Our rehabilitation group studies slow walking with healthy volunteers on a treadmill and in a corridor. We need a powered lower-limb exoskeleton that helps both hips and both knees.

1. Two machines a year. The maker is a small machine shop. It has no moulds or dies for this job, and one fitter assembles with hand tools.
2. Wearers are 1.70 to 1.80 m tall and weigh up to 80 kg, with waists of 850 to 950 mm. They keep their own trainers on.
3. Assistance at each hip: 53 N m peak, 18 N m continuous, and 200°/s without load. At each knee: 42 N m peak, 15 N m continuous, and 250°/s without load.
4. From standing, the hip moves 20° back and 75° forward. The knee bends to 100° and must never be driven past straight.
5. Without power, each leg can swing 8° in and out and turn 15° each way, counted from upright with the toes straight ahead. The foot can lift 30° and drop 40° from standing, and tilt 15° each way.
6. Mass with batteries is at most 22 kg. Standing width is at most 700 mm, to fit between the treadmill's rails. The wearer is raised by no more than 45 mm.
7. The supply is carried on board at 43 V nominal, to suit our chargers. It lasts a 45-minute session.
8. We must record the torque at each driven joint, the forces between machine and back and between machine and each foot, and the load under each heel and forefoot.
9. The wearer can cut motor power with the left hand. Releasing the stop must not restart anything.
10. Use is indoors, in a dry laboratory.

The designer's answer:

## What the legs and the back must carry

With the knee idle, the hip's peak of 53 N m reaches the thigh through a cuff 203 mm below the hip axis: 53 / 0.203 = 261 N. Both cuffs together push with 522 N. The hip axis lies 355 mm below the force sensor on the back and 156 mm ahead of it. The lever is longest with the thighs about 24° forward of the back frame, 203 + √(355² + 156²) = 591 mm, so the sensor sees 522 × 0.591 = 308 N m. One foot carries an 80 kg wearer, 800 N, and through the ankle the machine, at most 22 kg or 216 N.

## Where the torque is made

| Option for a 53 N m hip with 120° of travel | Result |
|---|---|
| Screw actuator on a 60 mm crank | The lever halves at both ends: 53 / 0.03 = 1.8 kN, with 104 mm of stroke behind the thigh. Rejected |
| Motors on the back, cables to pulleys of 40 mm radius | 53 / 0.04 = 1.3 kN in a sheath whose friction changes with every step. Rejected |
| Flat motor and strain wave gear on the joint axis | Constant lever in a drum 96 mm in diameter and 91 mm long. Chosen |

All four drives share one build, apart from gear ratio and stops. The bought motor gives 0.3 N m continuously and 0.757 N m at the drivers' limit of 7.1 A. Gear efficiency is taken as 70%.

| Axis | Ratio | Continuous | Peak | Speed at 43 V, no load | Gear rating |
|---|---|---|---|---|---|
| Hip | 100 | 0.3 × 100 × 0.7 = 21 N m | 53 N m | 4300 × 43/48 / 100 rpm = 231°/s | 28 N m |
| Knee | 80 | 17 N m | 42 N m | 289°/s | 24 N m |

The ratios cannot be shared. At 80:1 the hip would peak at only 42 N m; at 100:1 the knee would reach only 231°/s.

One crossed roller bearing, 50 × 80 × 13 mm, takes radial, axial and tilting loads. A 100 N m torque sensor sits between the gear's output and the arm that drives the next link.

## Stopping a knee before it is straight

A lug on the fixed side runs in a groove of the output arm between two nitrile buffers. The knee touches them at 5° and 120°. The lug's wider foot passes over the buffer and meets metal 4° later, at 1°, so the machine's knee cannot be driven past straight. Each drive has its own retainer with the lug in the right place, and a dowel lets it go on one way only.

## Following the wearer's hips and ankles

Four more axes per leg are free. A fore-and-aft pin behind the pelvis gives ±10° of swing. A post above the hip drum gives ±20° of turn. A pin-and-block joint beside the ankle gives 60° up and 30° down from square to the shank, and ±22° of tilt.

The pelvis arm is a 25.4 × 3 mm tube bent round the hip. Its forward leg bends at 261 N × 292 mm / 735 mm³ = 104 MPa at its cross bolt's hole.

## One leg length for all wearers

Telescopic links would need a clamp in each, holding up to 53 N m. Instead the lengths are fixed at 410 and 380 mm, and the machine's knee stands about 34° bent. That slack takes up the difference between wearers.

| Link construction | Result |
|---|---|
| Moulded carbon | Needs a mould for each shape, for four thighs and four shanks a year. Rejected |
| Aluminium tube, 30 × 20 × 2 | About 0.2 kg heavier per machine. Rejected |
| Bought carbon tube, 30 × 20 × 2, in a printed shell | Chosen. The tube bears about 40 MPa at 53 N m; the shell carries cuff and electronics |

## A back that measures its own load

Two box rails rise from the pelvis beam and carry the equipment plate. A six-axis sensor, rated 2500 N and 300 N m, joins that plate to the harness plate. Apart from slack cables, the sensor is the only link between frame and harness, so all the force on the wearer's back passes through it. Each rail bends at about 113 MPa at its bolt holes. 6061-T6 yields at about 275 MPa, but every step loads these holes and the pelvis tubes' anew, so their fatigue must be worked out before release, and the walls thickened if it governs.

## Two plates under each shoe

Four 1000 N load cells, each with a 1 mm washer on top, stand between sole plate and foot plate, with the amplifier board in the same 13 mm gap. The stack is 4 + 4.76 + 12 + 1 + 4.76 + 15 = 41.5 mm. A second six-axis sensor joins the foot plate's outer ear to the ankle. Two posts, 2 mm short of the foot plate, guard the board. The plate is 84 mm wide and spans 180 mm between the cells: 84 × 4.76³ / 12 = 755 mm⁴. With all 800 N at mid-foot it sags 800 × 42 × (3 × 180² − 4 × 42²) / (48 × 70000 × 755) = 1.2 mm over the rear post, 42 mm from the heel cells. The machine's 216 N, let in 34 mm from those cells, adds at most 216 × 34 × 138 × (360 × 42 − 42² − 34²) / (6 × 180 × 70000 × 755) = 0.2 mm. Without the washers the gap would be 1 mm; the plate would rest on the posts and the cells would read low.

## Making two a year

| Pieces | Material | Process and what it asks |
|---|---|---|
| Housings, output arms, link fittings, pelvis beam | 7075-T6 | Milled; cutter radii in corners |
| Motor adapters, flanges, clamp rings, retainers | 7075-T6 | Turned, the retainers' lugs milled; the adapter's gear and motor pilots bored in one chucking |
| Cam hubs; hip posts | 42CrMo4 | Turned; hub broached, hardened and ground |
| Hinge and ankle pins; ankle blocks | Stainless 303, cold-drawn; phosphor bronze | Turned; milled |
| Rails; pelvis tubes; carrier plates | 6061-T6 | Sawn; bent soft, then aged; laser-cut |
| Equipment, harness and sole plates | 7075-T6 | Laser-cut, kept flat |
| Foot plates, switch bracket | 5052-H32 | Laser-cut and bent |
| Link shells, cuffs, stop hood | PA12 | Powder printed, no mould |
| Harness and bindings | Fabric, foam | Cut flat; sewn, glued or screwed |

Motors, gears, bearings, sensors, drivers, processor, packs and buckles are bought.

## Power, stop and looms

Two 21.6 V, 5.2 Ah packs in series hold 225 Wh. Two relays in series feed the motors, and each coil runs through its own contact of the stop button on the left hip. The first relay stays off until a new start pulse.

A power and a bus loom run down each leg. A spare turn behind the hip lets it flex, and clips take the pull off the plugs. The dry laboratory allows open boards on the links.

## Assembly and service

Each drive is built as a unit, with gear ring and cup meshed in view; the motor's cam goes in last. The machine itself starts with the back frame, then each leg downward from the pelvis, then harness and looms. A link comes off its hip drive with two M5 screws and off a knee drive with two M6. A motor comes out with its adapter after eight rim screws.

## Check against the brief

| Need | Verdict |
|---|---|
| Two a year, no moulds or dies | Met: all made pieces are machined, cut, bent, sewn or printed. One fitter with hand tools: to be tried on the first machine, as bushes, seals and dowels are pressed in |
| Heights, waists, trainers | To be tested on wearers; the belt padding closes at about 830 mm. Missed for wide trainers |
| Torque and speed | Continuous torque and speed met by calculation for each drive alone, at 43 V: 21 N m and 231°/s; 17 N m and 289°/s. Peaks of 53 and 42 N m to be tested, as they need the full 70% assumed for the gears; if a gear gives less, the drivers' limit must rise above 7.1 A. They also exceed the gears' ratings of 28 and 24 N m, so the maker's repeated-peak torque must cover them, or larger gears are needed |
| Hip travel | Met at the machine's axis: 22° back; about 87° forward, where the cuff starts to press the belt. The wearer's own angles, about a higher hip, are to be worked out, and the stops, or the cuff and belt, changed if they fall short |
| Knee travel | Bending met: 120°, of which a wearer's 100° takes about 104°. Straightening missed: the machine's knee stops at 5°, but the wearer's is already straight at about 34° in standing. That angle changes as the leg swings, because the wearer's hips, at 0.53 × 1.75 + 0.04 = 0.97 m, stand about 0.10 m above the machine's axes at 0.87 m. The controller must end each stroke at the straight leg. It can fail, so each wearer also needs hinged knee braces that stop at straight, their strength and their room beside cuff and drive to be checked |
| Free axes | Met: ±10°, ±20°, about 39° up and 50° down, ±22°; turning fully in needs the leg lifted clear of the other shoe |
| Mass | Estimated at 17 to 19.5 kg. To be weighed |
| Width | Met: about 640 mm over the motor leads at the knees |
| Raised height | Met: 41.5 mm |
| Supply | 43 V met; 45 minutes to be tested, which allows a mean of 300 W |
| Measurements | Met for joints: 53 N m on 100 N m sensors. Missed by 3% for the back when both hips push the same way at peak: 308 N m on a 300 N m sensor, and by more if the knees add to it. Heel and forefoot met by calculation with the drives idle: the foot plate stays 2 − 1.4 = 0.6 mm clear of its guard posts, and with all weight on the heel the outer cell bears 400 + 216 × (75 + 22) / 44 = 876 N of its 1000. What the drives' peaks add to cells and foot sensors is still to be calculated; stronger ones follow if it passes their ratings |
| Stop | To be tested; the first relay's latch is there for it |
| Dry laboratory | Met; the boards are open |

Weak spots, open wherever a change or a check is named:

- Holding a leg straight out asks about 23 N m of the hip, above its continuous 21, so the drivers must cut the current back before the motor overheats.
- At full extension the thigh link is only about 9° behind vertical, because the back frame leans 19° forward. With these speeds, that suits slow walking only.
- The back sensor is rated 300 N m and can see 308 from the hips alone, so the controller limits hip and knee torque together. That denies both hips their 53 N m the same way at once, so a sensor with a higher moment rating must replace it, sized with the knees' share. Only 2 × 58.5 − 25.4 = 91.6 mm lie between the rails, so if it is wider than the present 90 mm, rails and pelvis beam must be widened too.
- The hinge pins bend at about 270 MPa when a hip pushes at peak with the thigh well forward, so they are turned from cold-drawn bar, which yields at about 400 MPa; annealed 303 would yield at about 240.
- Running into a stop at full speed exceeds the ratings of gear and torque sensor. The controller must slow the joint first; as it can fail, longer buffers, or a stronger gear and sensor, must be sized for that blow.
- Joint angle comes from motor encoders, started from the inertial sensors; no encoder sits on the output. A wrong start shifts the controller's limits, so its error must be measured, or an output encoder added.
- There is no brake, so nothing holds the legs after a stop. The wearer can fall, so on the treadmill and in the corridor the machine is worn only with an overhead line and body harness that catch 80 + 22 = 102 kg.
- Trainers wider than 106 mm do not fit between the foot plate's ears, and the cloth round the heel is 80 mm wide inside. Both must be widened to the volunteers' trainers, once measured; the ankles then move outward.

The model that follows does not have the stronger back sensor, the wider foot plates and heel cloths, the knee braces, or parts sized for a full-speed blow at the stops yet. Its release waits for all of them, for the calculations still open above and for the overhead line: without the knee braces and the overhead line a wearer can be hurt, a blow at the stops can break a drive, and without the rest only narrow trainers fit and the hips cannot both push the same way at their peak.

design.py (build123d, millimetres) builds the pieces and their assembly, and ends with product, the parts list, where each made piece names the folder of its shop programs. Its other words: bodies: what moves as one, the first standing still; joins: how the copies of a body hold; joints: a tree, each at 0 in the pose drawn; stops: copies that meet at the end of a range; couples: gears, screws, belts and cables; cables: drawn only; order: each copy with the way it comes from, and how far; show: about six seconds of the product at work; yearly: how many are made in a year; spec: the ratings, loads, sizes and flows of such a product; drives: what moves each axis; balances: it walks, flies, swims or balances; unit: two parts of one bought reducer or screw. Part 1 of 4:

FILE: design.py
"""Powered lower-limb exoskeleton: driven hips and knees, free hip abduction and rotation, free ankles.

Three kinds of frame are used. Back frame: x to the wearer's left, y up the rails, z forward.
Drive: z outward along its axis from the inner face, y toward the upper link. Link: z down the link, y outward.
"""
import math
from collections import defaultdict
from itertools import pairwise
from types import SimpleNamespace

from build123d import *


# ---------------------------------------------------------------- skeleton and stance
X, Y, Z = Vector(1, 0, 0), Vector(0, 1, 0), Vector(0, 0, 1)
RIGHT, LEFT = 1, -1
SIDES = {RIGHT: "right", LEFT: "left"}
PELVIS_Y, PELVIS_Z, LEAN = 60, 1000, 19  # middle of the pelvis beam, and the forward lean of the back frame
ABDUCTION_X, ARM_OUT, ARM_AHEAD = 85, 145, 120
THIGH, SHANK, ANKLE_H = 410, 380, 120
STANCE = {RIGHT: (-5, 18, 32.5), LEFT: (-4, 10, 32.5)}  # abduction, toes out, hip flexion; knee and ankle follow from the floor
ABDUCTION_RANGE, ROTATION_RANGE, ROLL_RANGE = 10, 20, 22  # each way
# The hip counts from the leaning back frame: its stops lie 22 degrees behind the stance and 98 before it. The knee stops short of straight.
HIP_RANGE, KNEE_RANGE, ANKLE_RANGE = (10, 130), (5, 120), (-30, 60)
HIP_RATIO, KNEE_RATIO = 100, 80
MOTOR_RATED, MOTOR_RPM, MOTOR_VOLTS, GEAR_EFFICIENCY = 0.3, 4300, 48, 0.7  # N m, and the speed without load at that voltage
VOLTS, MOTOR_PEAK_AMPS = 43, 7.1  # the packs, and the limit set in the drivers
MOTOR_PEAK = MOTOR_PEAK_AMPS * MOTOR_VOLTS / (MOTOR_RPM * math.tau / 60)

# ---------------------------------------------------------------- threads and fits
PITCH = {3: 0.5, 4: 0.7, 5: 0.8, 6: 1, 8: 1.25}
CORE = {3: 2.5, 4: 3.3, 5: 4.2, 6: 5, 8: 6.8}
CLEAR = {3: 3.4, 4: 4.5, 5: 5.5, 6: 6.6}
SINK = 2.24  # head of an ISO 10642 screw, in thread diameters
WASHER_T, SMALL_WASHER_T, LARGE_WASHER_T = 1, 0.5, 1.6
LEAD_IN, SPIGOT_PLAY, RUNNING_PLAY, GLUE_GAP = 0.5, 0.03, 0.04, 0.15
PILOT_PLAY = 0.005  # H6/h5, on the pilots that centre the three parts of a gear
DOWEL_D, DOWEL_L, DOWEL_PRESS, DOWEL_SLIP, DOWEL_HOLE, REAM_STOCK = 4, 10, 3.98, 4.03, 5.5, 0.2


def ring_of(pcd, count, start=0):
    """Evenly spaced points on a bolt circle."""
    angles = [math.radians(start + 360 * k / count) for k in range(count)]
    return [(pcd / 2 * math.cos(a), pcd / 2 * math.sin(a)) for a in angles]


def grid_of(xs, ys):
    return [(x, y) for y in ys for x in xs]


def both(value):
    return -value, value


# ---------------------------------------------------------------- drive, the same at hips and knees
DRUM_D, STEP_D = 96, 78
ARM_WALL, ARM_W, RETAINER_Z, HOUSING_Z, ADAPTER_Z, STEP_Z, MOTOR_Z = 5, 18.5, 19, 25, 44, 48, 58
RIM_PCD, ARM_HOLE_D = 88, 26
RIM_SCREWS = ring_of(RIM_PCD, 8)
RIM_THREAD, RIM_BORE_D, RIM_BORE_DEEP = 8.5, 6, 3.2
SADDLE_Y, SADDLE_L, SADDLE_R = 53, 48, 6  # the flat on housing and output arm that takes a link's fitting
LINK_PLANE, ROW_OFFSET = 22, 8.5
SADDLE_SCREWS, SADDLE_DOWELS = grid_of(both(16), [0]), grid_of(both(5), [0])
SADDLE_THREAD, SADDLE_GRIP, SADDLE_BORE_D = 9.5, 4, 9.5
HOUSING_SADDLE = Pos(0, SADDLE_Y, LINK_PLANE + ROW_OFFSET) * Rot(-90, 0, 0)
ARM_SADDLE = Pos(0, -SADDLE_Y, LINK_PLANE - ROW_OFFSET) * Rot(90, 0, 0)
BEARING_BORE, BEARING_D, BEARING_W, BEARING_Z, BEARING_PITCH = 50, 80, 13, 21, 64.3  # crossed roller bearing
BEARING_END = BEARING_Z + BEARING_W
OUTER_NIP, INNER_NIP = 0.25, 0.2  # the seats are so much shorter than the rings (13 +0/-0.12), which the screws clamp
RETAINER_TOP = HOUSING_Z - OUTER_NIP
OUTER_SHOULDER_D, INNER_SHOULDER_D = 72, 56
GEAR_D, GEAR_PITCH_D, GEAR_Z, GEAR_W = 70, 50.8, 45, 6  # short strain wave set, size 20
GEAR_PCD, GEAR_HEADS_W, GEAR_HEADS_Z = 62, 6.35, 54.5  # the adapter has a groove for the heads of the gear's screws
GEAR_SCREWS = ring_of(GEAR_PCD, 12, 15)
LEDGE_BORE, LEDGE_Z, GEAR_BOSS_D, GEAR_BOSS_Z, GEAR_BOSS_ROOM = 54, 39, 73, 47.5, 0.3  # the housing's seat for the circular spline
ORING_CORD, ORING_GLAND_D, ORING_GLAND_H = 1.5, 77.2, 1.15  # ISO 3601 face seal round that seat
CUP_Z, CUP_BOSS_D, CUP_BORE, CUP_BOSS_H, CUP_WASHER_T, CUP_THREAD = 37, 32, 16, 2.4, 0.91, 10
CUP_SCREWS = ring_of(24, 8)
CAM_BORE, CAM_WEB, CAM_RELIEF_Z = 20, 3, 51.5
CAM_SCREWS = ring_of(27, 4, 45)
HUB_D, SEAL_BORE, SEAL_W, SHAFT_D, SHAFT_SHOULDER_Z = 34, 15, 4, 8, 56
KEY_W, KEY_L, KEY_Z, KEY_SEAT, KEYWAY_TOP = 2, 8, 51, 2.8, 5  # DIN 6885 key, measured from the axis
MOTOR_PILOT_D, MOTOR_FLANGE_D = 24, 63
MOTOR_TURN = 22.5  # the plug points forward of the limb, between two rim screws
MOTOR_SCREWS, ADAPTER_MOTOR_SCREWS, MOTOR_THREAD = ring_of(38, 3, 90), ring_of(38, 3, 90 + MOTOR_TURN), 6
MOTOR_RING_D, MOTOR_RING_Z, MOTOR_TAB, ROTOR_D, ROTOR_Z, ROTOR_END = 68, 62, 52, 60, 67.5, 91
TORQUE_D, TORQUE_Z, TORQUE_HUB_D, TORQUE_PILOT_D, TORQUE_SEAT_Z, TORQUE_THREAD = 70, 15, 50, 24, 10, 10.5
TORQUE_HUB_SCREWS, TORQUE_RIM_SCREWS = ring_of(40, 8, 22.5), ring_of(63, 8, 22.5)
FLANGE_HOLLOW = 16, 19  # diameter and depth
KNOB_D, KNOB_H, KNOB_PLUG_D, KNOB_PLUG_H = 22, 5, 10, 12
# A lug of the retainer runs in a groove of the output arm, between two buffers whose faces lie STOP_SWEEP degrees to either side.
STOP_R, STOP_SWEEP, STOP_GROOVE_W, STOP_FLOOR_Z, LUG_W, LUG_Z = 41.5, 70, 10, 3, 8, 4
BUFFER_L, BUFFER_W, BUFFER_H = 24, 8, 10
BUFFER_SWEEP = math.degrees((BUFFER_L - STOP_GROOVE_W / 2) / STOP_R)
# The lug's foot is the dead stop: it passes over a buffer, and meets the groove's end when that has given by OVERRUN degrees.
DEAD_STOP_W, DEAD_STOP_Z, OVERRUN = 9, 14, 4
DEAD_STOP_REACH = BUFFER_SWEEP + math.degrees((STOP_GROOVE_W - DEAD_STOP_W) / 2 / STOP_R) - OVERRUN
RETAINER_DOWEL = ring_of(RIM_PCD, 1, -67.5)  # so that the retainer goes on one way only
DRIVES = {(s, joint): (limits, s * way) for s in SIDES for joint, limits, way in (("hip", HIP_RANGE, 1), ("knee", KNEE_RANGE, -1))}  # range, and the sense of flexion about z

# ---------------------------------------------------------------- links and their fittings
# Rows: distance from the upper axis, depth fore and aft, width, corner radius.
THIGH_ROWS = [(78, 52, 24, 6), (105, 58, 27, 8), (200, 62, 33, 9), (312, 68, 42, 11), (332, 58, 39, 10), (352, 48, 35, 9)]
SHANK_ROWS = [(58, 48, 35, 9), (76, 58, 42, 12), (100, 64, 46, 14), (180, 58, 41, 13), (270, 46, 34, 10), (345, 36, 30, 8)]
# A link is a carbon tube with a bonded plug in each end; the shell round it gives the shape and bears cuff and carrier.
SPAR, SPAR_WALL, PLUG_H, PLUG_POCKET = (30, 20, 3), 2, 32, (10, 26)  # depth, width, corner radius; the pocket's diameter and depth
PLUG = SPAR[0] - 2 * (SPAR_WALL + GLUE_GAP), SPAR[1] - 2 * (SPAR_WALL + GLUE_GAP), 2
LINK_WALL, LINK_PITCH, BULKHEAD_T, END_BULKHEAD_T, HIP_BULKHEAD_T, KEY_HOLE_D = 2, 15, 3, 8, 22, 14.5
FITTING_L, FITTING_W, FITTING_T, FITTING_R = 50, 37, 5, 8
WEB_L, WEB_THICK, WEB_TOP, COLLAR_H, TANG_R = 40, 10, 31, 3, 2  # a knee's tang laps the fitting's web, and its collar sits on top
CLEVIS_L, CLEVIS_W, CLEVIS_H, CLEVIS_ROOF, CLEVIS_GAP, CLEVIS_EDGE = 52, 26, 25, 9, 14, 4
CLEVIS_BOLTS, WEB_BOLTS = grid_of(both(16), [17.5]), grid_of(both(12), [20])
CLEVIS_PLAY = 0.1  # the clevis's screws draw its cheeks onto the blade
HIP_BLADE, KNEE_BLADE = (46, CLEVIS_GAP - CLEVIS_PLAY, CLEVIS_H - CLEVIS_ROOF - GLUE_GAP), (WEB_L, PLUG[1] / 2, 21)  # length, thickness, height
THIGH_SPAR, SHANK_SPAR = (SADDLE_Y + CLEVIS_H + COLLAR_H, THIGH - SADDLE_Y - WEB_TOP - COLLAR_H), (SADDLE_Y + WEB_TOP + COLLAR_H, SHANK_ROWS[-1][0])
THIGH_CARRIER, SHANK_CARRIER = (19, 84), (25, 76)  # height of the bosses over the link's plane, and the plate's upper end
INSERT_L, BOSS_D, BOSS_L = 6, 10, 9
CUFF_AT, CUFF_H, CUFF_R, CUFF_T, CUFF_AHEAD, CUFF_PAD = 203, 56, 75, 5, 15, 18
CUFF_SWELL, CUFF_BAR_W = 5, 9  # the wall grows inward by so much toward its middle; under the strap and against the thigh
CUFF_ENDS, CUFF_TAB, CUFF_FOOT = (0, 125), 18, (38, 4)  # ends in degrees from straight ahead; straight tab; foot length and grip
CUFF_CENTRE, CUFF_BORE_D = Pos(CUFF_AHEAD, -CUFF_PAD - CUFF_T - CUFF_R - 2), 8.5
STRAP_SPREAD, STRAP_BULGE, CUFF_STRAP_R = 0.8, 1.2, 38  # corners of the strap's path, in cuff radii, and its radius there
STRAP_TAILS = 0.7, 0.35  # how far its front and rear ends lie back along the stretch beyond the corner
CUFF_SCREWS = grid_of(both(10), both(17))
THIGH_STRAP_AT, SHANK_STRAP_AT, THIGH_TIE_AT, SHANK_TIE_AT = 272, 256, 252, 246
LOOM_STRAP_W, TIE_W, LOOM_STRAP_T, LOOM_ROOM = 20, 4.8, 1.3, 7
TIE_HEAD, TIE_HEAD_X, TIE_TAIL = (7, 6, 8), -8, 30

# ---------------------------------------------------------------- electrics on the links
PLATE_T, CARRIER_W, CARRIER_L, CARRIER_R = 3.04, 54, 140, 4
CARRIER_SCREWS = grid_of(both(9), (-34.5, -128))
CARRIER_WINDOWS = [(0, -17, 28, 20), (0, -98, 34, 44)]  # under the inertial sensor and the board: x, y, width, height
LOOM_CLIP_D, LEAD_CLIP_D, CLIP_T, CLIP_W, CLIP_LEGS, CLIP_HOLE_D, CLIP_ARM, CLIP_END = 10, 7, 1.2, 10, 2.6, 4.4, 8, 4.5  # P-clips take the pull off the plugs


# A clip's seat lies under its cable, which runs along y; x points to its screw.
CARRIER_CLIPS = {s: Pos(-s * 33, CARRIER_SCREWS[0][1], PLATE_T) * Rot(0, 0, 180 * (s == LEFT)) for s in SIDES}
LEAD_CLIPS = {s: CARRIER_CLIPS[-s] * Pos((LOOM_CLIP_D - LEAD_CLIP_D) / 2, 0, 0) for s in SIDES}  # on the carrier's other thread
RIM_CLIP = Pos(0, -RIM_PCD / 2 - LEAD_CLIP_D / 2 - CLIP_ARM, STEP_Z) * Rot(0, 0, 90)  # under a rim screw, below the plane of the rotor
IMU_AT, IMU_SIZE, DRIVER_AT, DRIVER_SIZE = -15, (47, 28, 22), -55, (47, 30, 20)
UNIT_FOOT, UNIT_BODY_L, UNIT_SCREWS = 5, 32, grid_of(both(20), [0])
PCB_T, PCB_HOLE, PCB_R = 1.6, 3.2, 3
JOINT_BOARD_AT, JOINT_BOARD, JOINT_BOARD_LIFT = -107, (54, 66), 5
JOINT_BOARD_SCREWS = grid_of(both(22.5), both(28.5))
# Sockets on a board: x, y, and the way that the cable leaves
JOINT_BOARD_PLUGS = {"power in": (-21, 14, Z), "driver power": (-21, -2, Z), "power on": (-9, -33, -Y), "bus in": (22, 14, Z), "torque": (22, -6, Z), "bus on": (9, -33, -Y),
                     "driver bus": (-8, 28, Z), "inertial": (8, 28, Z)}

# ---------------------------------------------------------------- pelvis
POST_BASE_D, POST_BASE_H, POST_D, POST_ROOT_R, CAP_D, CAP_H, CAP_PILOT, CAP_THREAD = 44, 10, 16, 0.8, 44, 6, 1, 13
EYE_D, EYE_H, EYE_TAIL, EYE_NECK_R = 46, 32, 52, 8
EYE_STOP_R, EYE_GROOVE_W, EYE_GROOVE_DEEP = 18, 5.5, 5
EYE_STOPS = grid_of([0], both(EYE_STOP_R))
BUSH_WALL, BUSH_FLANGE_T, BUSH_MOUTH_R, BUSH_L, END_PLAY = 1, 1, 0.9, 12, 0.2
HIP_DROP = SADDLE_Y + POST_BASE_H + BUSH_FLANGE_T + EYE_H / 2
TUBE_D, TUBE_WALL, TUBE_BEND_R, SOCKET_D, SOCKET_DEEP, SOCKET_BOLT = 25.4, 3, 51, 25.6, 28, 12
KNUCKLE_TAIL, KNUCKLE_NOSE, KNUCKLE_H, KNUCKLE_EDGE, HINGE_D = 13, 50, 32, 3, 10
BEAM_END, BEAM_H, BEAM_BACK, BEAM_FRONT, BEAM_GAP, BEAM_R, FORK_FLOOR_R, BEAM_THREAD = 101, 32, -30, 23, 34, 8, 4.2, 15
BEAM_HOLLOW = [(47, -BEAM_GAP / 2), (47, 0), (72, 40)]  # half of the room for the wearer's sacrum: x, z
HINGE_GROOVE_D, HINGE_GROOVE_W, HINGE_GROOVE_Z, SET_SCREW_L = 9, 5.5, (BEAM_BACK - BEAM_GAP / 2) / 2, 10  # a set screw holds each pin flush
KNUCKLE_W = BEAM_GAP - 2 * BUSH_FLANGE_T - END_PLAY
BEAM_STOP = KNUCKLE_TAIL * math.cos(math.radians(ABDUCTION_RANGE)) + KNUCKLE_H / 2 * math.sin(math.radians(ABDUCTION_RANGE))
TAPE_SWEEP, TAPE_T, TAPE_ROOM = 50, 0.8, 9  # the tape covers so many degrees of the bend

# ---------------------------------------------------------------- backpack
RAIL_X, RAIL_W, RAIL_DEEP, RAIL_WALL, RAIL_R, RAIL_FOOT, RAIL_TOP = 58.5, 25.4, 25.4, 2.4, 1, 4, 500
BACK_SENSOR_AT, BACK_SENSOR_D, BACK_SENSOR_T, SENSOR_PILOT_D, SENSOR_PILOT_H = 275, 90, 38, 10, 2
BACK_SENSOR_SCREWS = ring_of(75, 8, 22.5)
# Up a rail: the bolts into the beam, those that pass the sensor's load to the equipment plate, and that plate's other screws.
RAIL_BOLTS, DECK_BOLTS, RAIL_SCREWS = both(8.5), [BACK_SENSOR_AT + y for y in both(55)], (125, 480)
SLEEVE_D, SLEEVE_L = 12, RAIL_DEEP - 2 * RAIL_WALL - 0.2  # each bolt passes through a sleeve between the rail's walls
PLATE_HALF, PLATE_R, WINDOW_R, DECK_SPAN, HARNESS_SPAN = 110, 25, 8, (55, 510), (30, 500)
DECK_T, HARNESS_T, FRAME_STRIP = 4.76, 6.35, 10
DECK_Z = BEAM_BACK - RAIL_DEEP
HARNESS_Z, WINDOW_X = DECK_Z + BACK_SENSOR_T, PLATE_HALF - FRAME_STRIP
PACKS_AT, PACK_SIZE, PACK_PAD_T, PACK_STRAPS, PACK_STRAP_W, PACK_STRAP_T = (178, 88), (115, 42, 74), 3, both(24), 20, 1.5
TRUNK_IMU_AT, RESISTOR_AT, RESISTOR_SCREWS = 133, (-88, 356), [(-10.7, -19.85), (10.7, 19.85)]  # the holes of a 50 W aluminium-clad resistor
# Windows of the equipment plate: x, y, width, height.
DECK_WINDOWS = [(0, 459, 104, 82), (0, 377, 112, 66), (0, TRUNK_IMU_AT, 28, 24), *((0, y, 136, 28) for y in PACKS_AT),
                *((s * (WINDOW_X - 12), y, 24, h) for s, y, h in ((-1, 448, 84), (1, 448, 84), (1, 352, 88), (-1, 254, 66), (1, 254, 66), (-1, 98, 30), (1, 141, 116)))]
# Those of the harness plate leave a rim, and spokes from the sensor to the shoulders and to both ends of the belt; the corners on one side.
HARNESS_WINDOWS = [[(14, 490), (WINDOW_X, 490), (WINDOW_X, 281), (54, 281), (46, 325)], [(54, 269), (WINDOW_X, 269), (WINDOW_X, 66), (58, 205)], [(-78, 40), (78, 40), (10, 200), (-10, 200)]]
# Cards on the equipment plate: height up the frame, outline, spacer length, screws
PROCESSOR, ACQUISITION = (453, (146, 102), 15, grid_of(both(68), both(46))), (352, (140, 80), 25, grid_of(both(65), both(35)))
POWER = 254, (190, 96), 15, grid_of((-90, 0, 90), both(43))
POWER_BOARD_PLUGS = {"upper pack": (76, -39, Z), "lower pack": (36, -39, Z), "right power": (-52, -40, Z), "left power": (-70, -40, Z), "right bus": (89, 16, Z), "left bus": (-89, 2, Z),
                     "stop": (-89, 18, Z), "switch": (-89, -14, Z), "brake": (-76, 40, Z), "processor": (44, 42, Z), "acquisition": (16, 42, Z)}
SWITCH_X, SWITCH_AT, SWITCH_L, SWITCH_H, SWITCH_FOOT, SWITCH_T, SWITCH_BEND_R = -108, 135, 40, 36, 32, PLATE_T, 4
SWITCH_HEIGHT, STOP_BUTTON_HOLE, MAIN_SWITCH_HOLE = 24, 16.2, 6.2
SWITCH_SCREWS = grid_of([SWITCH_X + 23], [SWITCH_AT + y for y in both(13)])
DECK_CLIPS = {s: Pos(s * 66, 70, DECK_T) * Rot(0, 0, 180 * (s == LEFT)) for s in SIDES}
STOP_CLIP = Pos(-98, 186, DECK_T)  # holds the stop button's wires
FRAME_TAPE_AT, FRAME_TAPE_W, FRAME_TAPE_ROOM = 450, 22, 24
TIE_MOUNT_AT, TIE_MOUNT = 135, (19, 2, 9, 5)  # on the right rail's side; base and its height, bridge and its height

# ---------------------------------------------------------------- harness, in the back frame's coordinates
PANEL_T, SHELL_T, PAD_T, BACK_PAD_T, BELT_T, WEB_T, WEB_W, WAIST_WEB_W, CUFF_WEB_W = 5, 2, 10, 20, 12, 1.5, 25, 50, 38
PANEL_Z = HARNESS_Z + HARNESS_T
PANEL_OUTLINE = [(104, 35), (104, 300), (84, 420), (84, 490), (104, 560), (104, 620)]
PANEL_SCREWS, PANEL_HOLE_D, PANEL_OPENING_D = [*grid_of(both(84), [66]), *grid_of(both(36), [204]), *grid_of([0], (430, 480))], 8.2, 90
LUMBAR_PAD, BLADE_PAD, LUMBAR_T = (135, 130, 100), (330, 170, 150), 25  # height up the frame, width, length
COLLAR_PAD, COLLAR_T = (562, 176, 116), 15
BAR_T, BAR_W, SLOT_W, HOOK_BACK, SEAM_GAP = 5, 4, 3.5, 30, 0.1  # the bars that webbing goes round
BELT_AT, BELT_BACK, BELT_HALF, BELT_FRONT, BELT_TIP = 135, PANEL_Z + PANEL_T + BELT_T / 2, 175, 286, 78
BELT_CORNERS = [(102, BELT_BACK, 110, 90), (BELT_HALF, 62, 110, 30), (BELT_HALF, 180, (108, 102), 130), (104, BELT_FRONT, (84, 74), 25), (BELT_TIP, BELT_FRONT, 62, 0)]  # x, z, width, radius
SEAM_AT, SEAM_W, SEAM_L, KEEPER = 0.6, 8, 92, (12, 33, 4)  # the tape down each wing's front panel; the keeper over each end of the chest strap
HOOD_AT, HOOD, HOOD_WALL, HOOD_TOP, HOOD_PLATE, HOOD_AXIS = (148, 124), (28, 42, 31), 2, 3, 66, 17  # y and z on the belt's left flank; length, height and depth
WAIST_MOUTH_X, CHEST_MOUTH_X, CHEST_AT, CHEST_REACH, CHEST_TILT = -10, -22, 0.55, 12, -35
LIFTER_FOOT, WEB_TAIL, TAIL_FLARE = 30, 80, 28
WAIST_TAILS, CHEST_TAILS = {RIGHT: 48, LEFT: 80}, {RIGHT: 30, LEFT: 55}  # sewn at the socket, free to pull at the plug
SHOULDER_Z, STRAP_X = PANEL_Z + PANEL_T + PAD_T / 2, 160
WAIST_BUCKLE, CHEST_BUCKLE = (WAIST_WEB_W, 57, 10, 51, 27), (WEB_W, 31, 8, 31, 18)  # strap, width, height, socket and plug lengths
LOCK_L, LOCK_LAP, LOWER_WEB_BENDS = 36, 14, (128, 88, 36)
# A band's path, one row a corner: point, width (or widths before and after the bend), inner radius, direction across the next panel.
SHOULDER_PATH = [((52, 440, SHOULDER_Z), 56, 0, X), ((58, 512, SHOULDER_Z), 60, 50, X), ((86, 574, 66), 64, 50, X), ((106, 560, 150), 66, 30, (10, 0, -2)),
                 ((118, 482, 214), 60, 20, (1, 0, -1)), ((STRAP_X, 396, 178), (50, 42), 20, (0, 4, -10)), ((STRAP_X, 300, 140), 38, 0, None)]

# ---------------------------------------------------------------- ankle and foot
FORK_W, FORK_GAP, FORK_NOSE_R, FORK_HALF, FORK_SHOULDER, FORK_TOP = 34, 22, 10, 17, 23, 35
BLOCK_L, BLOCK_TOP, BLOCK_BOTTOM, BLOCK_EDGE, ANKLE_PIN_D, ANKLE_BUSH_L, ROLL_D, ROLL_L = 20, 9, 10, 2, 10, 7, 6, 30
BLOCK_W = FORK_GAP - 2 * BUSH_FLANGE_T - END_PLAY
# The ends of a bar on top of the block lie flat on the two faces of a square wedge in the fork, one at each limit.
WING_L, WING_W, WING_TOP, WING_ROOM, WEDGE_R = 44, 13, 16, 28, 4.2
YOKE_GAP, YOKE_TOP, YOKE_W, YOKE_BOTTOM, YOKE_R, BRACKET_T, BRACKET_WINDOW = BLOCK_L + END_PLAY, 7, 12, 24, 2.5, 6, (6, -34, 12)
YOKE_HALF = ROLL_L - YOKE_GAP / 2
YOKE_FLOOR = BLOCK_BOTTOM * math.cos(math.radians(ROLL_RANGE)) + BLOCK_W / 2 * math.sin(math.radians(ROLL_RANGE))
FOOT_SENSOR_X, FOOT_SENSOR_Z, FOOT_SENSOR_D, FOOT_SENSOR_T, FOOT_SENSOR_BOSS_D, BRACKET_R = 22, 57, 50, 14, 22, 24
FOOT_SENSOR_SCREWS = ring_of(38, 6, 30)
HEEL, HEEL_HALF, HEEL_R = -49, 40, 38
SOLE_OUTLINE = [(HEEL, HEEL_HALF, HEEL_R), (50, HEEL_HALF, 150), (150, 47, 150), (218, 42, 40)]  # half of the foot bed: x, y, radius
SOLE_RIM, SOLE_T, TREAD_T, BED_T, HEAD_HOLE_D, COUNTER_T, COUNTER_TOP, COUNTER_END, COUNTER_R = 9, 4.76, 4, 15, 11, 3, 80, 36, 30
CELL_D, CELL_H, CELLS = 20, 12, [*grid_of([-12], both(22)), *grid_of([168], both(26))]
OVERLOAD_POSTS, OVERLOAD_POST = grid_of((30, 130), [0]), (8, 10)  # each on a washer, 2 mm short of the foot plate
SOLE_TOP = TREAD_T + SOLE_T
FOOT_PLATE_Z = SOLE_TOP + CELL_H + WASHER_T  # a washer on each cell keeps the bending plate off the posts
FOOT_PLATE_T, EAR_Y, EAR_BEND_R = 4.76, 53, 6
EAR_OUT, FOOT_PLATE_TOP = EAR_Y + FOOT_PLATE_T, FOOT_PLATE_Z + FOOT_PLATE_T
SENSOR_EAR, INSTEP_EAR, TOE_EAR = (FOOT_SENSOR_X, 50, 82, 22), (68, 30, 60, 10), (156, 30, 48, 10)  # x, length, top, corner radius
HEEL_EAR, HEEL_EAR_X = (30, 70, 10), HEEL - EAR_BEND_R  # width, top, corner radius; its inner face
EAR_HOLE_DROP, BINDING_T, BINDING_W, BUCKLE_END, BUCKLE_BASE, BUCKLE_L = 10, 2, 25, 6, 5, 27
# A wide binding comes from the outer ear and bears the buckle; a strap from the inner ear passes through it and ends in a free tail.
# Rise, bend radius, width on top, forward lean, the slope's angle from upright, the buckle's place along it, the tail's end outward.
INSTEP, TOE = (SimpleNamespace(rise=rise, radius=radius, width=width, lean=lean, slope=slope, buckle=buckle, tail=tail)
               for rise, radius, width, lean, slope, buckle, tail in ((90, 32, 66, 22, 35, 58, 95), (58, 20, 44, 10, 45, 40, 125)))
STRAP_RISE, STRAP_BEND_R, TAIL_DROOP = 14, 4, 22
ANKLE_OUT = EAR_OUT + FOOT_SENSOR_T + BRACKET_T / 2
FOOT_BOARD_AT, FOOT_BOARD, FOOT_BOARD_LIFT = 80, (84, 60), 3.5
FOOT_BOARD_SCREWS = grid_of(both(37.5), both(25.5))
FOOT_BOARD_PLUGS = {"cell 1": (-42, -11, -X), "cell 2": (-42, 11, -X), "cell 3": (42, -11, X), "cell 4": (42, 11, X), "bus 1": (-9, -30, -Y), "bus 2": (9, -30, -Y)}
SOLE_CLIPS = {s: Pos(30, -s * 45, SOLE_TOP) * Rot(0, 0, s * 90) for s in SIDES}
FOOT_BOARD_SEATS = {s: Pos(FOOT_BOARD_AT, 0, SOLE_TOP) * Rot(0, 0, 180 * (s == LEFT)) for s in SIDES}  # the bus sockets face outward


# ================================================================ features that many pieces share
UP, DOWN = (Align.CENTER, Align.CENTER, Align.MIN), (Align.CENTER, Align.CENTER, Align.MAX)
FLIP = Rot(180, 0, 0)


def at(points, z=0, frame=Location()):
    """A place at each point of a pattern, at height z in that frame."""
    return [frame * Pos(x, y, z) for x, y in points]


def under(points, z=0, frame=Location()):
    """The same places, facing down."""
    return [place * FLIP for place in at(points, z, frame)]


def disc(d, z0, z1, mode=Mode.ADD):
    with Locations((0, 0, z0)):
        Cylinder(d / 2, z1 - z0, align=UP, mode=mode)


def drilled(places, d, depth):
    with Locations(*places):
        Cylinder(d / 2, depth, align=DOWN, mode=Mode.SUBTRACT)


def tapped(places, m, depth):
    """Blind threads, drilled three pitches deeper."""
    drilled(places, m, depth)
    drilled(places, CORE[m], depth + 3 * PITCH[m])


def reamed(places, d, depth):
    """Blind dowel holes, drilled 0.6 deeper."""
    drilled(places, d, depth)
    drilled(places, DOWEL_D - REAM_STOCK, depth + 0.6)


def countersunk(places, d, mouth):
    with Locations(*places):
        Cone(d / 2, mouth / 2, (mouth - d) / 2, align=DOWN, mode=Mode.SUBTRACT)


def led_in(places, d):
    countersunk(places, d, d + 2 * LEAD_IN)


def windows(rows, radius):
    for x, y, width, height in rows:
        with Locations((x, y)):
            RectangleRounded(width, height, radius, mode=Mode.SUBTRACT)


def tangent(start, centre, radius, side):
    """Where a line from start touches a circle."""
    reach = Vector(start) - Vector(centre)
    return Vector(centre) + (reach.normalized() * radius).rotate(Axis.Z, side * math.degrees(math.acos(radius / reach.length)))


def mirrored_outline(half):
    """The corners of an outline from those on its +y side."""
    return [*((x, -y, r) for x, y, r in half), *reversed(half)]


def half_section(*corners):
    """Half the section of a round piece, from corners (diameter, z), (diameter, z, chamfer) or (diameter, z, radius, fillet)."""
    with BuildSketch(Plane.XZ) as section:
        with BuildLine():
            Polyline(*[(d / 2, z) for d, z, *_ in corners], close=True)
        make_face()
        for d, z, size, *round_off in (corner for corner in corners if len(corner) > 2):
            (fillet if round_off else chamfer)(section.vertices().sort_by_distance((d / 2, z))[0], size)
    return section.sketch


def sector(radius, width, start, end):
    """Part of a ring, between two angles."""
    with BuildSketch() as outline:
        with BuildLine():
            inner, outer = (CenterArc((0, 0), radius + side, start, end - start) for side in both(width / 2))
            Line(inner @ 0, outer @ 0)
            Line(inner @ 1, outer @ 1)
        make_face()
    return outline.sketch


def rounded(corners, plane=Plane.XY):
    """An outline from corners (x, y, radius)."""
    with BuildSketch(plane) as outline:
        with BuildLine():
            Polyline(*[(x, y) for x, y, _ in corners], close=True)
        make_face()
        for x, y, radius in (corner for corner in corners if corner[2]):
            fillet(outline.vertices().sort_by_distance((x, y))[0], radius)
    return outline.sketch


def folds(path, thick, layer=None):
    """The cross-sections of a band, as (planes with widths, bend angle, inner radius) for its start, each bend and its end.
    A layer (lift off the middle, thickness) gives those of one ply of it."""
    lift, ply = layer or (0, thick)
    points = [Vector(row[0]) for row in path]
    heads = [(b - a).normalized() for a, b in pairwise(points)]
    normals = [Vector(row[3]).cross(head).normalized() for row, head in zip(path, heads)]
    end = lambda k: ([(Plane(points[k] + normals[k] * lift, heads[k].cross(normals[k]), heads[k]), path[k][1])], 0, 0)
    found = [end(0)]
    for (_, width, radius, _), corner, head, normal in zip(path[1:], points[1:], pairwise(heads), pairwise(normals)):
        axis = normal[0].cross(normal[1]).normalized()
        way = math.copysign(1, axis.dot(head[0].cross(normal[0])))
        axis, angle, mid = axis * way, way * normal[0].get_angle(normal[1]), radius + thick / 2
        slant = [h.dot(n.cross(axis)) for h, n in zip(head, normal)]
        reach = mid * math.tan(math.radians(abs(angle)) / 2)
        enter, leave = corner - head[0] * (reach / slant[0]), corner + head[1] * (reach / slant[1])
        wide = [w / s for w, s in zip(width if isinstance(width, tuple) else (width, width), slant)]
        steps, sections = max(3, round(abs(angle) / 15)), []
        for part in (k / steps for k in range(steps + 1)):
            up = normal[0].rotate(Axis((0, 0, 0), axis), angle * part)
            centre = enter + (normal[0] - up) * (mid * way) + axis * ((leave - enter).dot(axis) * part) + up * lift
            sections.append((Plane(centre, axis, up.cross(axis)), wide[0] + (wide[1] - wide[0]) * part))
        found.append((sections, angle, mid - way * lift - ply / 2))
    return [*found, end(-1)]


def band(path, thick, layer=None):
    """Webbing or padding, cut flat and laid along a path."""
    ply = layer[1] if layer else thick
    groups = [[plane * Face.make_rect(width, ply) for plane, width in sections] for sections, _, _ in folds(path, thick, layer)]
    with BuildPart() as strap:
        for before, after in pairwise(groups):
            loft([before[-1], after[0]], ruled=True)
            if len(after) > 1:
                loft(after)
    return strap.part


def plies(thick, outward):
    """The cloth shell of a padded band, on its outward side (1 or -1), and the foam under it."""
    return (outward * (thick - SHELL_T) / 2, SHELL_T), (-outward * SHELL_T / 2, thick - SHELL_T)


def on_panel(path, k, part, lift):
    """A frame on panel k of a band, that part of the way along and lifted off its middle: x across, y along."""
    a, b = Vector(path[k][0]), Vector(path[k + 1][0])
    normal = Vector(path[k][3]).cross(b - a).normalized()
    return Plane(a + (b - a) * part + normal * lift, (b - a).cross(normal), normal).location


def point(frame, x, y, z):
    return (frame * Pos(x, y, z)).position


def hook(frame, width, back=HOOK_BACK, bar=BAR_W):
    """The last rows of webbing that arrives along y under a bar, rises through the slot behind it, and comes back to lie on itself."""
    across, lift, turn = Plane(frame).x_dir, (BAR_T + WEB_T) / 2, 1.5 * WEB_T
    closed = WEB_T + SEAM_GAP - lift
    corners = (turn, -lift), (turn, lift), (-bar - 1, lift), (-bar - 8, closed), (-back, closed)
    return [(point(frame, 0, y, z), width, WEB_T, across) for y, z in corners]


def other_side(place):
    """The mirror image, across x = 0, of the place of a piece that is symmetric across its own x = 0."""
    plane, flip = Plane(place), lambda v: Vector(-v.X, v.Y, v.Z)
    return Plane(flip(plane.origin), -flip(plane.x_dir), flip(plane.z_dir)).location


# ================================================================ made pieces: the drive
def drum_outline(way):
    """A drum with its saddle above (1) or below (-1) the axis."""
    with BuildSketch() as outline:
        Circle(DRUM_D / 2)
        with Locations((0, way * SADDLE_Y / 2)):
            Rectangle(SADDLE_L, SADDLE_Y)
        fillet(outline.vertices().filter_by(lambda v: 0 < way * v.Y < DRUM_D / 2), SADDLE_R)
    return outline.sketch


def saddle_holes(saddle):
    tapped(at(SADDLE_SCREWS, 0, saddle), 5, SADDLE_THREAD)
    reamed(at(SADDLE_DOWELS, 0, saddle), DOWEL_PRESS, DOWEL_HOLE)


def seat_holes(height):
    """The holes of a fitting that sits on a saddle."""
    drilled(at(SADDLE_SCREWS, height), CLEAR[5], height)
    reamed(under(SADDLE_DOWELS), DOWEL_SLIP, DOWEL_HOLE)


def make_joint_housing():
    with BuildPart() as housing:
        extrude(Pos(0, 0, HOUSING_Z) * drum_outline(1), ADAPTER_Z - HOUSING_Z)
        disc(GEAR_BOSS_D, ADAPTER_Z, GEAR_BOSS_Z)
        disc(BEARING_D, HOUSING_Z, BEARING_END, Mode.SUBTRACT)  # H7, for the output bearing
        disc(OUTER_SHOULDER_D, BEARING_END, LEDGE_Z, Mode.SUBTRACT)
        disc(LEDGE_BORE, LEDGE_Z, GEAR_Z, Mode.SUBTRACT)
        disc(GEAR_D, GEAR_Z, GEAR_BOSS_Z, Mode.SUBTRACT)  # H6, for the circular spline
        led_in([Pos(0, 0, HOUSING_Z) * FLIP], BEARING_D)
        led_in([Pos(0, 0, GEAR_BOSS_Z)], GEAR_D)
        drilled(at(GEAR_SCREWS, GEAR_Z), 3, GEAR_Z - LEDGE_Z)
        drilled(at(RIM_SCREWS, ADAPTER_Z), CORE[3], ADAPTER_Z - HOUSING_Z)
        drilled(at(RIM_SCREWS, ADAPTER_Z) + under(RIM_SCREWS, HOUSING_Z), 3, RIM_THREAD)
        reamed(under(RETAINER_DOWEL, HOUSING_Z), DOWEL_PRESS, DOWEL_HOLE)
        saddle_holes(HOUSING_SADDLE)
    return housing.part


def stop_groove():
    """The groove for the retainer's lug, with the seat of a buffer at each end."""
    half = STOP_SWEEP + BUFFER_SWEEP
    with BuildSketch(Plane.XY.offset(ARM_W)) as groove:
        SlotArc(Edge.make_circle(STOP_R, start_angle=90 - half, end_angle=90 + half), STOP_GROOVE_W)
    return groove.sketch


def make_output_arm():
    with BuildPart() as arm:
        extrude(drum_outline(-1), ARM_W)
        disc(TORQUE_D, ARM_WALL, ARM_W, Mode.SUBTRACT)  # H7, for the torque sensor
        disc(ARM_HOLE_D, 0, ARM_WALL, Mode.SUBTRACT)
        led_in([Pos(0, 0, ARM_W)], TORQUE_D)
        led_in([FLIP], ARM_HOLE_D)
        extrude(stop_groove(), ARM_W - STOP_FLOOR_Z, dir=-Z, mode=Mode.SUBTRACT)
        drilled(under(TORQUE_RIM_SCREWS), CLEAR[4], ARM_WALL)
        countersunk(under(TORQUE_RIM_SCREWS), CLEAR[4], 4 * SINK)
        saddle_holes(ARM_SADDLE)
    return arm.part


RETAINER_SECTION = [(OUTER_SHOULDER_D, RETAINER_Z, LEAD_IN), (DRUM_D, RETAINER_Z, LEAD_IN), (DRUM_D, RETAINER_TOP, LEAD_IN), (BEARING_D, RETAINER_TOP, LEAD_IN),
                    (BEARING_D, BEARING_Z), (OUTER_SHOULDER_D, BEARING_Z)]


def lug_angles(s, joint):
    """The lug's two faces, in degrees from x: each meets a buffer at one end of that joint's range."""
    (low, high), way = DRIVES[s, joint]
    return sorted(90 + way * angle for angle in (high - STOP_SWEEP, low + STOP_SWEEP))


def dead_stop_angles(s, joint):
    """The centres of the dead stop's two round noses, in degrees from x."""
    return [face + reach for face, reach in zip(lug_angles(s, joint), both(DEAD_STOP_REACH))]


def make_retainer(s, joint):
    start, end = dead_stop_angles(s, joint)
    with BuildPart() as retainer:
        revolve(half_section(*RETAINER_SECTION))
        with BuildSketch(Plane.XY.offset(DEAD_STOP_Z)):
            SlotArc(Edge.make_circle(STOP_R, start_angle=start, end_angle=end), DEAD_STOP_W)
        extrude(amount=RETAINER_Z - DEAD_STOP_Z)
        extrude(Pos(0, 0, RETAINER_Z) * sector(STOP_R, LUG_W, *lug_angles(s, joint)), RETAINER_Z - LUG_Z, dir=-Z)
        drilled(under(RIM_SCREWS, RETAINER_Z), CLEAR[3], HOUSING_Z - RETAINER_Z)
        drilled(under(RIM_SCREWS, DEAD_STOP_Z), RIM_BORE_D, RETAINER_Z + RIM_BORE_DEEP - DEAD_STOP_Z)
        drilled(under(RETAINER_DOWEL, RETAINER_Z), DOWEL_SLIP, HOUSING_Z - RETAINER_Z)
    return retainer.part


BOSS_ROOM_D, BOSS_ROOM_Z, GLAND_Z = GEAR_BOSS_D + GEAR_BOSS_ROOM, GEAR_BOSS_Z + GEAR_BOSS_ROOM, ADAPTER_Z + ORING_GLAND_H
ADAPTER_SECTION = [(ORING_GLAND_D, ADAPTER_Z), (DRUM_D, ADAPTER_Z, LEAD_IN), (DRUM_D, STEP_Z, LEAD_IN), (STEP_D, STEP_Z), (STEP_D, MOTOR_Z, 1), (MOTOR_PILOT_D, MOTOR_Z, 0.3),
                   (MOTOR_PILOT_D, CAM_RELIEF_Z, 0.3), (GEAR_D, CAM_RELIEF_Z), (GEAR_D, BOSS_ROOM_Z, LEAD_IN), (BOSS_ROOM_D, BOSS_ROOM_Z), (BOSS_ROOM_D, GLAND_Z), (ORING_GLAND_D, GLAND_Z)]


def make_motor_adapter():
    """It is centred by the circular spline itself."""
    with BuildPart() as adapter:
        revolve(half_section(*ADAPTER_SECTION))
        with BuildSketch(Plane.XY.offset(CAM_RELIEF_Z)):
            Circle((GEAR_PCD + GEAR_HEADS_W) / 2)
            Circle((GEAR_PCD - GEAR_HEADS_W) / 2, mode=Mode.SUBTRACT)
        extrude(amount=GEAR_HEADS_Z - CAM_RELIEF_Z, mode=Mode.SUBTRACT)
        drilled(at(RIM_SCREWS, STEP_Z), CLEAR[3], STEP_Z - ADAPTER_Z)
        drilled(under(ADAPTER_MOTOR_SCREWS, CAM_RELIEF_Z), CLEAR[4], MOTOR_Z - CAM_RELIEF_Z)
        countersunk(under(ADAPTER_MOTOR_SCREWS, CAM_RELIEF_Z), CLEAR[4], 4 * SINK)
    return adapter.part


FLANGE_SPIGOT_Z, FLANGE_FACE, FLANGE_SHOULDER_Z, FLANGE_END = TORQUE_Z - 3, BEARING_Z + INNER_NIP, CUP_Z - 0.5, CUP_Z + 2
FLANGE_SECTION = [(0, FLANGE_SPIGOT_Z), (TORQUE_PILOT_D - SPIGOT_PLAY, FLANGE_SPIGOT_Z, LEAD_IN), (TORQUE_PILOT_D - SPIGOT_PLAY, FLANGE_FACE), (BEARING_BORE, FLANGE_FACE, LEAD_IN),
                  (BEARING_BORE, BEARING_END), (INNER_SHOULDER_D, BEARING_END), (INNER_SHOULDER_D, FLANGE_SHOULDER_Z), (CUP_BOSS_D, FLANGE_SHOULDER_Z), (CUP_BOSS_D, CUP_Z),
                  (CUP_BORE - PILOT_PLAY, CUP_Z), (CUP_BORE - PILOT_PLAY, FLANGE_END, LEAD_IN), (0, FLANGE_END)]


def make_output_flange():
    with BuildPart() as flange:
        revolve(half_section(*FLANGE_SECTION))
        drilled([Pos(0, 0, FLANGE_SPIGOT_Z) * FLIP], *FLANGE_HOLLOW)
        tapped(under(TORQUE_HUB_SCREWS, FLANGE_FACE), 4, TORQUE_THREAD)
        tapped(at(CUP_SCREWS, CUP_Z), 4, CUP_THREAD)
    return flange.part


CLAMP_SECTION = [(TORQUE_PILOT_D, TORQUE_Z, LEAD_IN), (TORQUE_HUB_D, TORQUE_Z), (INNER_SHOULDER_D, TORQUE_Z + 3), (INNER_SHOULDER_D, BEARING_Z), (TORQUE_PILOT_D, BEARING_Z, LEAD_IN)]


def make_clamp_ring():
    with BuildPart() as ring:
        revolve(half_section(*CLAMP_SECTION))
        drilled(at(TORQUE_HUB_SCREWS, BEARING_Z), CLEAR[4], BEARING_Z - TORQUE_Z)
    return ring.part


HUB_FLANGE = GEAR_Z + CAM_WEB, GEAR_Z + GEAR_W
HUB_SECTION = [(SHAFT_D, GEAR_Z, LEAD_IN), (CAM_BORE - PILOT_PLAY, GEAR_Z, LEAD_IN), (CAM_BORE - PILOT_PLAY, HUB_FLANGE[0]), (HUB_D, HUB_FLANGE[0]), (HUB_D, HUB_FLANGE[1]),
               (SEAL_BORE, HUB_FLANGE[1]), (SEAL_BORE, SHAFT_SHOULDER_Z, LEAD_IN), (SHAFT_D, SHAFT_SHOULDER_Z, 0.3)]


def make_cam_hub():
    with BuildPart() as hub:
        revolve(half_section(*HUB_SECTION))
        drilled(under(CAM_SCREWS, HUB_FLANGE[0]), 3, GEAR_W - CAM_WEB)
        with Locations((KEYWAY_TOP / 2, 0, GEAR_Z)):
            Box(KEYWAY_TOP, KEY_W, SHAFT_SHOULDER_Z - GEAR_Z, align=UP, mode=Mode.SUBTRACT)
    return hub.part


def make_cup_washer():
    with BuildPart() as washer:
        with BuildSketch():
            Circle(CUP_BOSS_D / 2)
            Circle(CUP_BORE / 2, mode=Mode.SUBTRACT)
            with Locations(*CUP_SCREWS):
                Circle(CLEAR[4] / 2, mode=Mode.SUBTRACT)
        extrude(amount=CUP_WASHER_T)
    return washer.part


def make_stop_buffer():
    """Its face lies along x; its round back fills the groove's end, and the rest has room to bulge."""
    with BuildPart() as buffer:
        with BuildSketch():
            add(sector(STOP_R, BUFFER_W, 0, BUFFER_SWEEP))
            with PolarLocations(STOP_R, 1, BUFFER_SWEEP):
                Circle(STOP_GROOVE_W / 2)
        extrude(amount=BUFFER_H)
    return buffer.part


BUFFER_SEATS = {way: Pos(0, 0, STOP_FLOOR_Z + BUFFER_H * (way < 0)) * Rot(0, 0, 90 + way * STOP_SWEEP) * Rot(180 * (way < 0), 0, 0) for way in both(1)}


# ================================================================ made pieces: links and their fittings
def plug_on(base):
    """The plug that is bonded into a link's tube."""
    with BuildPart() as plug:
        with BuildSketch():
            RectangleRounded(*PLUG)
        extrude(amount=PLUG_H)
        chamfer(plug.edges().group_by(Axis.Z)[-1], 1)
        drilled([Pos(0, 0, PLUG_H)], *PLUG_POCKET)
    return base * plug.part


def bolt_face(y):
    """On a fitting's side that faces -y: y up the fitting, z away from it."""
    return Pos(0, y, 0) * Rot(90, 0, 0)


WEB_FACE, KNEE_BLADE_FACE, KNEE_TANG_SEAT = bolt_face(ROW_OFFSET), bolt_face(ROW_OFFSET - KNEE_BLADE[1]), Pos(0, ROW_OFFSET, WEB_TOP)


def make_knee_fitting():
    with BuildPart() as fitting:
        with BuildSketch():
            with Locations((0, ROW_OFFSET)):
                RectangleRounded(FITTING_L, FITTING_W, FITTING_R)
        extrude(amount=FITTING_T)
        with BuildSketch():
            with Locations((0, ROW_OFFSET + WEB_THICK / 2)):
                RectangleRounded(WEB_L, WEB_THICK, TANG_R)
        extrude(amount=WEB_TOP)
        seat_holes(FITTING_T)
        drilled(at(SADDLE_SCREWS, FITTING_T), SADDLE_BORE_D, FITTING_T - SADDLE_GRIP)
        drilled(at(WEB_BOLTS, 0, WEB_FACE), 6, WEB_THICK)
    return fitting.part


def tang(blade, y):
    """Plug, collar and blade, with the collar's seat at z = 0 and the blade's middle at y."""
    length, thick, height = blade
    with BuildPart() as body:
        with BuildSketch():
            RectangleRounded(length, PLUG[1], TANG_R)
        extrude(amount=COLLAR_H)
        add(plug_on(Pos(0, 0, COLLAR_H)))
        with BuildSketch():
            with Locations((0, y)):
                RectangleRounded(length, thick, TANG_R)
        extrude(amount=-height)
    return body.part


KNEE_TANG_BOLTS = at(WEB_BOLTS, 0, KNEE_TANG_SEAT.inverse() * KNEE_BLADE_FACE)
HIP_TANG_BOLTS = at(CLEVIS_BOLTS, 0, Pos(0, 0, -CLEVIS_H) * bolt_face(-HIP_BLADE[1] / 2))


def make_knee_tang():
    with BuildPart() as knee:
        add(tang(KNEE_BLADE, -KNEE_BLADE[1] / 2))
        drilled(KNEE_TANG_BOLTS, CLEAR[6], KNEE_BLADE[1])
        countersunk(KNEE_TANG_BOLTS, CLEAR[6], 6 * SINK)
    return knee.part

def make_hip_tang():
    with BuildPart() as hip:
        add(tang(HIP_BLADE, 0))
        drilled(HIP_TANG_BOLTS, CLEAR[5], HIP_BLADE[1])
    return hip.part


CLEVIS_SIDE = Pos(0, CLEVIS_W / 2, 0) * Rot(90, 0, 0) * Rot(0, 180, 0)


def make_thigh_clevis():
    with BuildPart() as clevis:
        Box(CLEVIS_L, CLEVIS_W, CLEVIS_H, align=UP)
        chamfer(clevis.edges().group_by(Axis.Z)[0], CLEVIS_EDGE)
        with Locations((0, 0, CLEVIS_ROOF)):
            Box(CLEVIS_L, CLEVIS_GAP, CLEVIS_H, align=UP, mode=Mode.SUBTRACT)
        chamfer(clevis.edges().filter_by(Axis.X).group_by(Axis.Z)[-1].sort_by(Axis.Y)[1:3], LEAD_IN)
        seat_holes(CLEVIS_ROOF)
        drilled(at(SADDLE_SCREWS, CLEVIS_ROOF), SADDLE_BORE_D, CLEVIS_ROOF - SADDLE_GRIP)
        drilled(at(CLEVIS_BOLTS, 0, CLEVIS_SIDE), 5, CLEVIS_W)
        drilled(at(CLEVIS_BOLTS, 0, CLEVIS_SIDE), CLEAR[5], CLEVIS_W / 2)
        countersunk(at(CLEVIS_BOLTS, 0, CLEVIS_SIDE), CLEAR[5], 5 * SINK)
    return clevis.part


def row_at(rows, z):
    """Depth, width and corner radius of a link at z, on curves that pass through its rows and never overshoot them."""
    rates = [[(v - u) / (b[0] - a[0]) for u, v in zip(a, b)] for a, b in pairwise(rows)]
    slopes = [rates[0], *([2 * p * q / (p + q) if p * q > 0 else 0 for p, q in zip(a, b)] for a, b in pairwise(rates)), rates[-1]]
    k = sum(row[0] < z for row in rows[1:-1])
    h = rows[k + 1][0] - rows[k][0]
    t = (z - rows[k][0]) / h
    return [(1 + 2 * t) * (1 - t) ** 2 * a + t * (1 - t) ** 2 * h * p + t * t * (3 - 2 * t) * b + t * t * (t - 1) * h * q
            for a, b, p, q in zip(rows[k], rows[k + 1], slopes[k], slopes[k + 1])][1:]


def link_body(rows, start, end, inset=0, room=0):
    """A link's shape from start to end, that far inside its skin, and with room for cables on its outer side."""
    count = max(3, round((end - start) / LINK_PITCH) + 1)
    with BuildPart() as body:
        for z in (start + (end - start) * k / (count - 1) for k in range(count)):
            depth, width, radius = row_at(rows, z)
            with BuildSketch(Plane.XY.offset(z)):
                with Locations((0, room / 2)):
                    RectangleRounded(depth - 2 * inset, width - 2 * inset + room, radius - inset)
        loft()
    return body.part


def hollow_link(rows, *spans):
    for start, end in spans:
        add(link_body(rows, start, end, LINK_WALL), mode=Mode.SUBTRACT)


def spar_seat(span):
    """The way for the tube through a shell's bulkheads and bosses."""
    with BuildSketch(Plane.XY.offset(span[0] - COLLAR_H)) as seat:
        RectangleRounded(SPAR[0] + 2 * GLUE_GAP, SPAR[1] + 2 * GLUE_GAP, SPAR[2] + GLUE_GAP)
    extrude(seat.sketch, span[1] - span[0] + 2 * COLLAR_H, mode=Mode.SUBTRACT)


def key_holes(fitting):
    """The two holes in a shell through which a knee's tang is unscrewed."""
    drilled(at(WEB_BOLTS, FITTING_W / 2, fitting * KNEE_BLADE_FACE), KEY_HOLE_D, FITTING_W / 2)


def insert_bosses(places, m):
    with Locations(*places):
        Cylinder(BOSS_D / 2, BOSS_L, align=DOWN)
    drilled(places, m + 1, BOSS_L)


def carrier_frame(height, top):
    """On a link: x across, y up the link, z outward."""
    return Pos(0, height, top) * Rot(-90, 0, 0)


# The frames of the fittings, in that of their link.
THIGH_TOP, THIGH_END, SHANK_TOP = Pos(0, 0, SADDLE_Y), Pos(0, ROW_OFFSET, THIGH - SADDLE_Y) * FLIP, Pos(0, -ROW_OFFSET, SADDLE_Y)
CUFF_SEAT = Pos(0, -CUFF_PAD, 0) * Rot(90, 0, 0)


def make_thigh():
    top, bottom = THIGH_ROWS[0][0], THIGH_ROWS[-1][0]
    pad = Pos(0, 0, CUFF_AT) * CUFF_SEAT
    walls = [top + HIP_BULKHEAD_T, *(CUFF_AT + y + side for _, y in CUFF_SCREWS[::2] for side in both(BULKHEAD_T / 2)), THIGH_SPAR[1] - END_BULKHEAD_T, THIGH_SPAR[1], bottom + 1]
    with BuildPart() as thigh:
        add(link_body(THIGH_ROWS, top, bottom))
        with BuildSketch(Plane(pad)):
            RectangleRounded(CUFF_FOOT[0], CUFF_H - 6, BOSS_D / 2)
        extrude(amount=-LINK_WALL - 1)
        hollow_link(THIGH_ROWS, *zip(walls[::2], walls[1::2]))
        insert_bosses(at(CARRIER_SCREWS, 0, carrier_frame(*THIGH_CARRIER)), 3)
        insert_bosses(at(CUFF_SCREWS, 0, pad), 4)
        spar_seat(THIGH_SPAR)
        with BuildSketch(Plane.XY.offset(top)):
            RectangleRounded(HIP_BLADE[0] + 4 * GLUE_GAP, PLUG[1] + 4 * GLUE_GAP, TANG_R)
        extrude(amount=COLLAR_H, mode=Mode.SUBTRACT)
        key_holes(THIGH_END)
    return thigh.part


def make_shank():
    top, bottom = SHANK_ROWS[0][0], SHANK_ROWS[-1][0]
    with BuildPart() as shank:
        add(link_body(SHANK_ROWS, top, bottom))
        hollow_link(SHANK_ROWS, (top - 1, SHANK_SPAR[0]), (SHANK_SPAR[0] + END_BULKHEAD_T, bottom - END_BULKHEAD_T))
        insert_bosses(at(CARRIER_SCREWS, 0, carrier_frame(*SHANK_CARRIER)), 3)
        spar_seat(SHANK_SPAR)
        key_holes(SHANK_TOP)
    return shank.part


def cuff_tip(angle, way):
    """A frame at the end of a cuff's arc, in the middle of its wall: y back along the arc, z outward."""
    outward = X.rotate(Axis.Z, angle)
    return CUFF_CENTRE * Plane(outward * (CUFF_R + CUFF_T / 2), Z * way, outward).location


CUFF_TIPS = [cuff_tip(CUFF_ENDS[0], -1), cuff_tip(CUFF_ENDS[1], 1)]
CUFF_BARS = [tip * Pos(0, CUFF_BAR_W - CUFF_TAB, 0) for tip in CUFF_TIPS]


def make_cuff():
    front, middle, rear = (X.rotate(Axis.Z, angle) for angle in (CUFF_ENDS[0], sum(CUFF_ENDS) / 2, CUFF_ENDS[1]))
    with BuildPart() as cuff:
        with BuildSketch(Plane(CUFF_CENTRE)):
            with BuildLine():
                outer = ThreePointArc(front * (CUFF_R + CUFF_T), middle * (CUFF_R + CUFF_T), rear * (CUFF_R + CUFF_T))
                inner = ThreePointArc(front * CUFF_R, middle * (CUFF_R - CUFF_SWELL), rear * CUFF_R)
                Line(outer @ 0, inner @ 0)
                Line(outer @ 1, inner @ 1)
            make_face()
        extrude(amount=CUFF_H / 2, both=True)
        for tip in CUFF_TIPS:
            with BuildSketch(Plane(tip)):
                add(rounded([(-CUFF_H / 2, 0, 0), (-CUFF_H / 2, -CUFF_TAB, 4), (CUFF_H / 2, -CUFF_TAB, 4), (CUFF_H / 2, 0, 0)]))
                with Locations((0, CUFF_BAR_W + SLOT_W / 2 - CUFF_TAB)):
                    Rectangle(CUFF_WEB_W + 1, SLOT_W, mode=Mode.SUBTRACT)
            extrude(amount=CUFF_T / 2, both=True)
        with BuildSketch():
            with Locations((0, -CUFF_PAD)):
                Rectangle(CUFF_FOOT[0], CUFF_FOOT[0] / 2, align=(Align.CENTER, Align.MAX))
            with Locations(CUFF_CENTRE):
                Circle(CUFF_R + CUFF_T / 2, mode=Mode.SUBTRACT)
        extrude(amount=CUFF_H / 2, both=True)
        drilled(under(CUFF_SCREWS, 0, CUFF_SEAT), CLEAR[4], CUFF_FOOT[1])
        drilled(under(CUFF_SCREWS, CUFF_FOOT[1], CUFF_SEAT), CUFF_BORE_D, CUFF_PAD)
    return cuff.part


def shifted(points, x=0, y=0):
    return [(u + x, v + y) for u, v in points]


def clip_screws(d, *seats):
    return [tuple(point(seat, d / 2 + CLIP_ARM, 0, 0))[:2] for seat in seats]


CARRIER_THREADS = shifted(UNIT_SCREWS, y=IMU_AT) + shifted(UNIT_SCREWS, y=DRIVER_AT) + shifted(JOINT_BOARD_SCREWS, y=JOINT_BOARD_AT) + clip_screws(LOOM_CLIP_D, *CARRIER_CLIPS.values())
SOLE_THREADS = shifted(FOOT_BOARD_SCREWS, FOOT_BOARD_AT) + clip_screws(LEAD_CLIP_D, *SOLE_CLIPS.values())
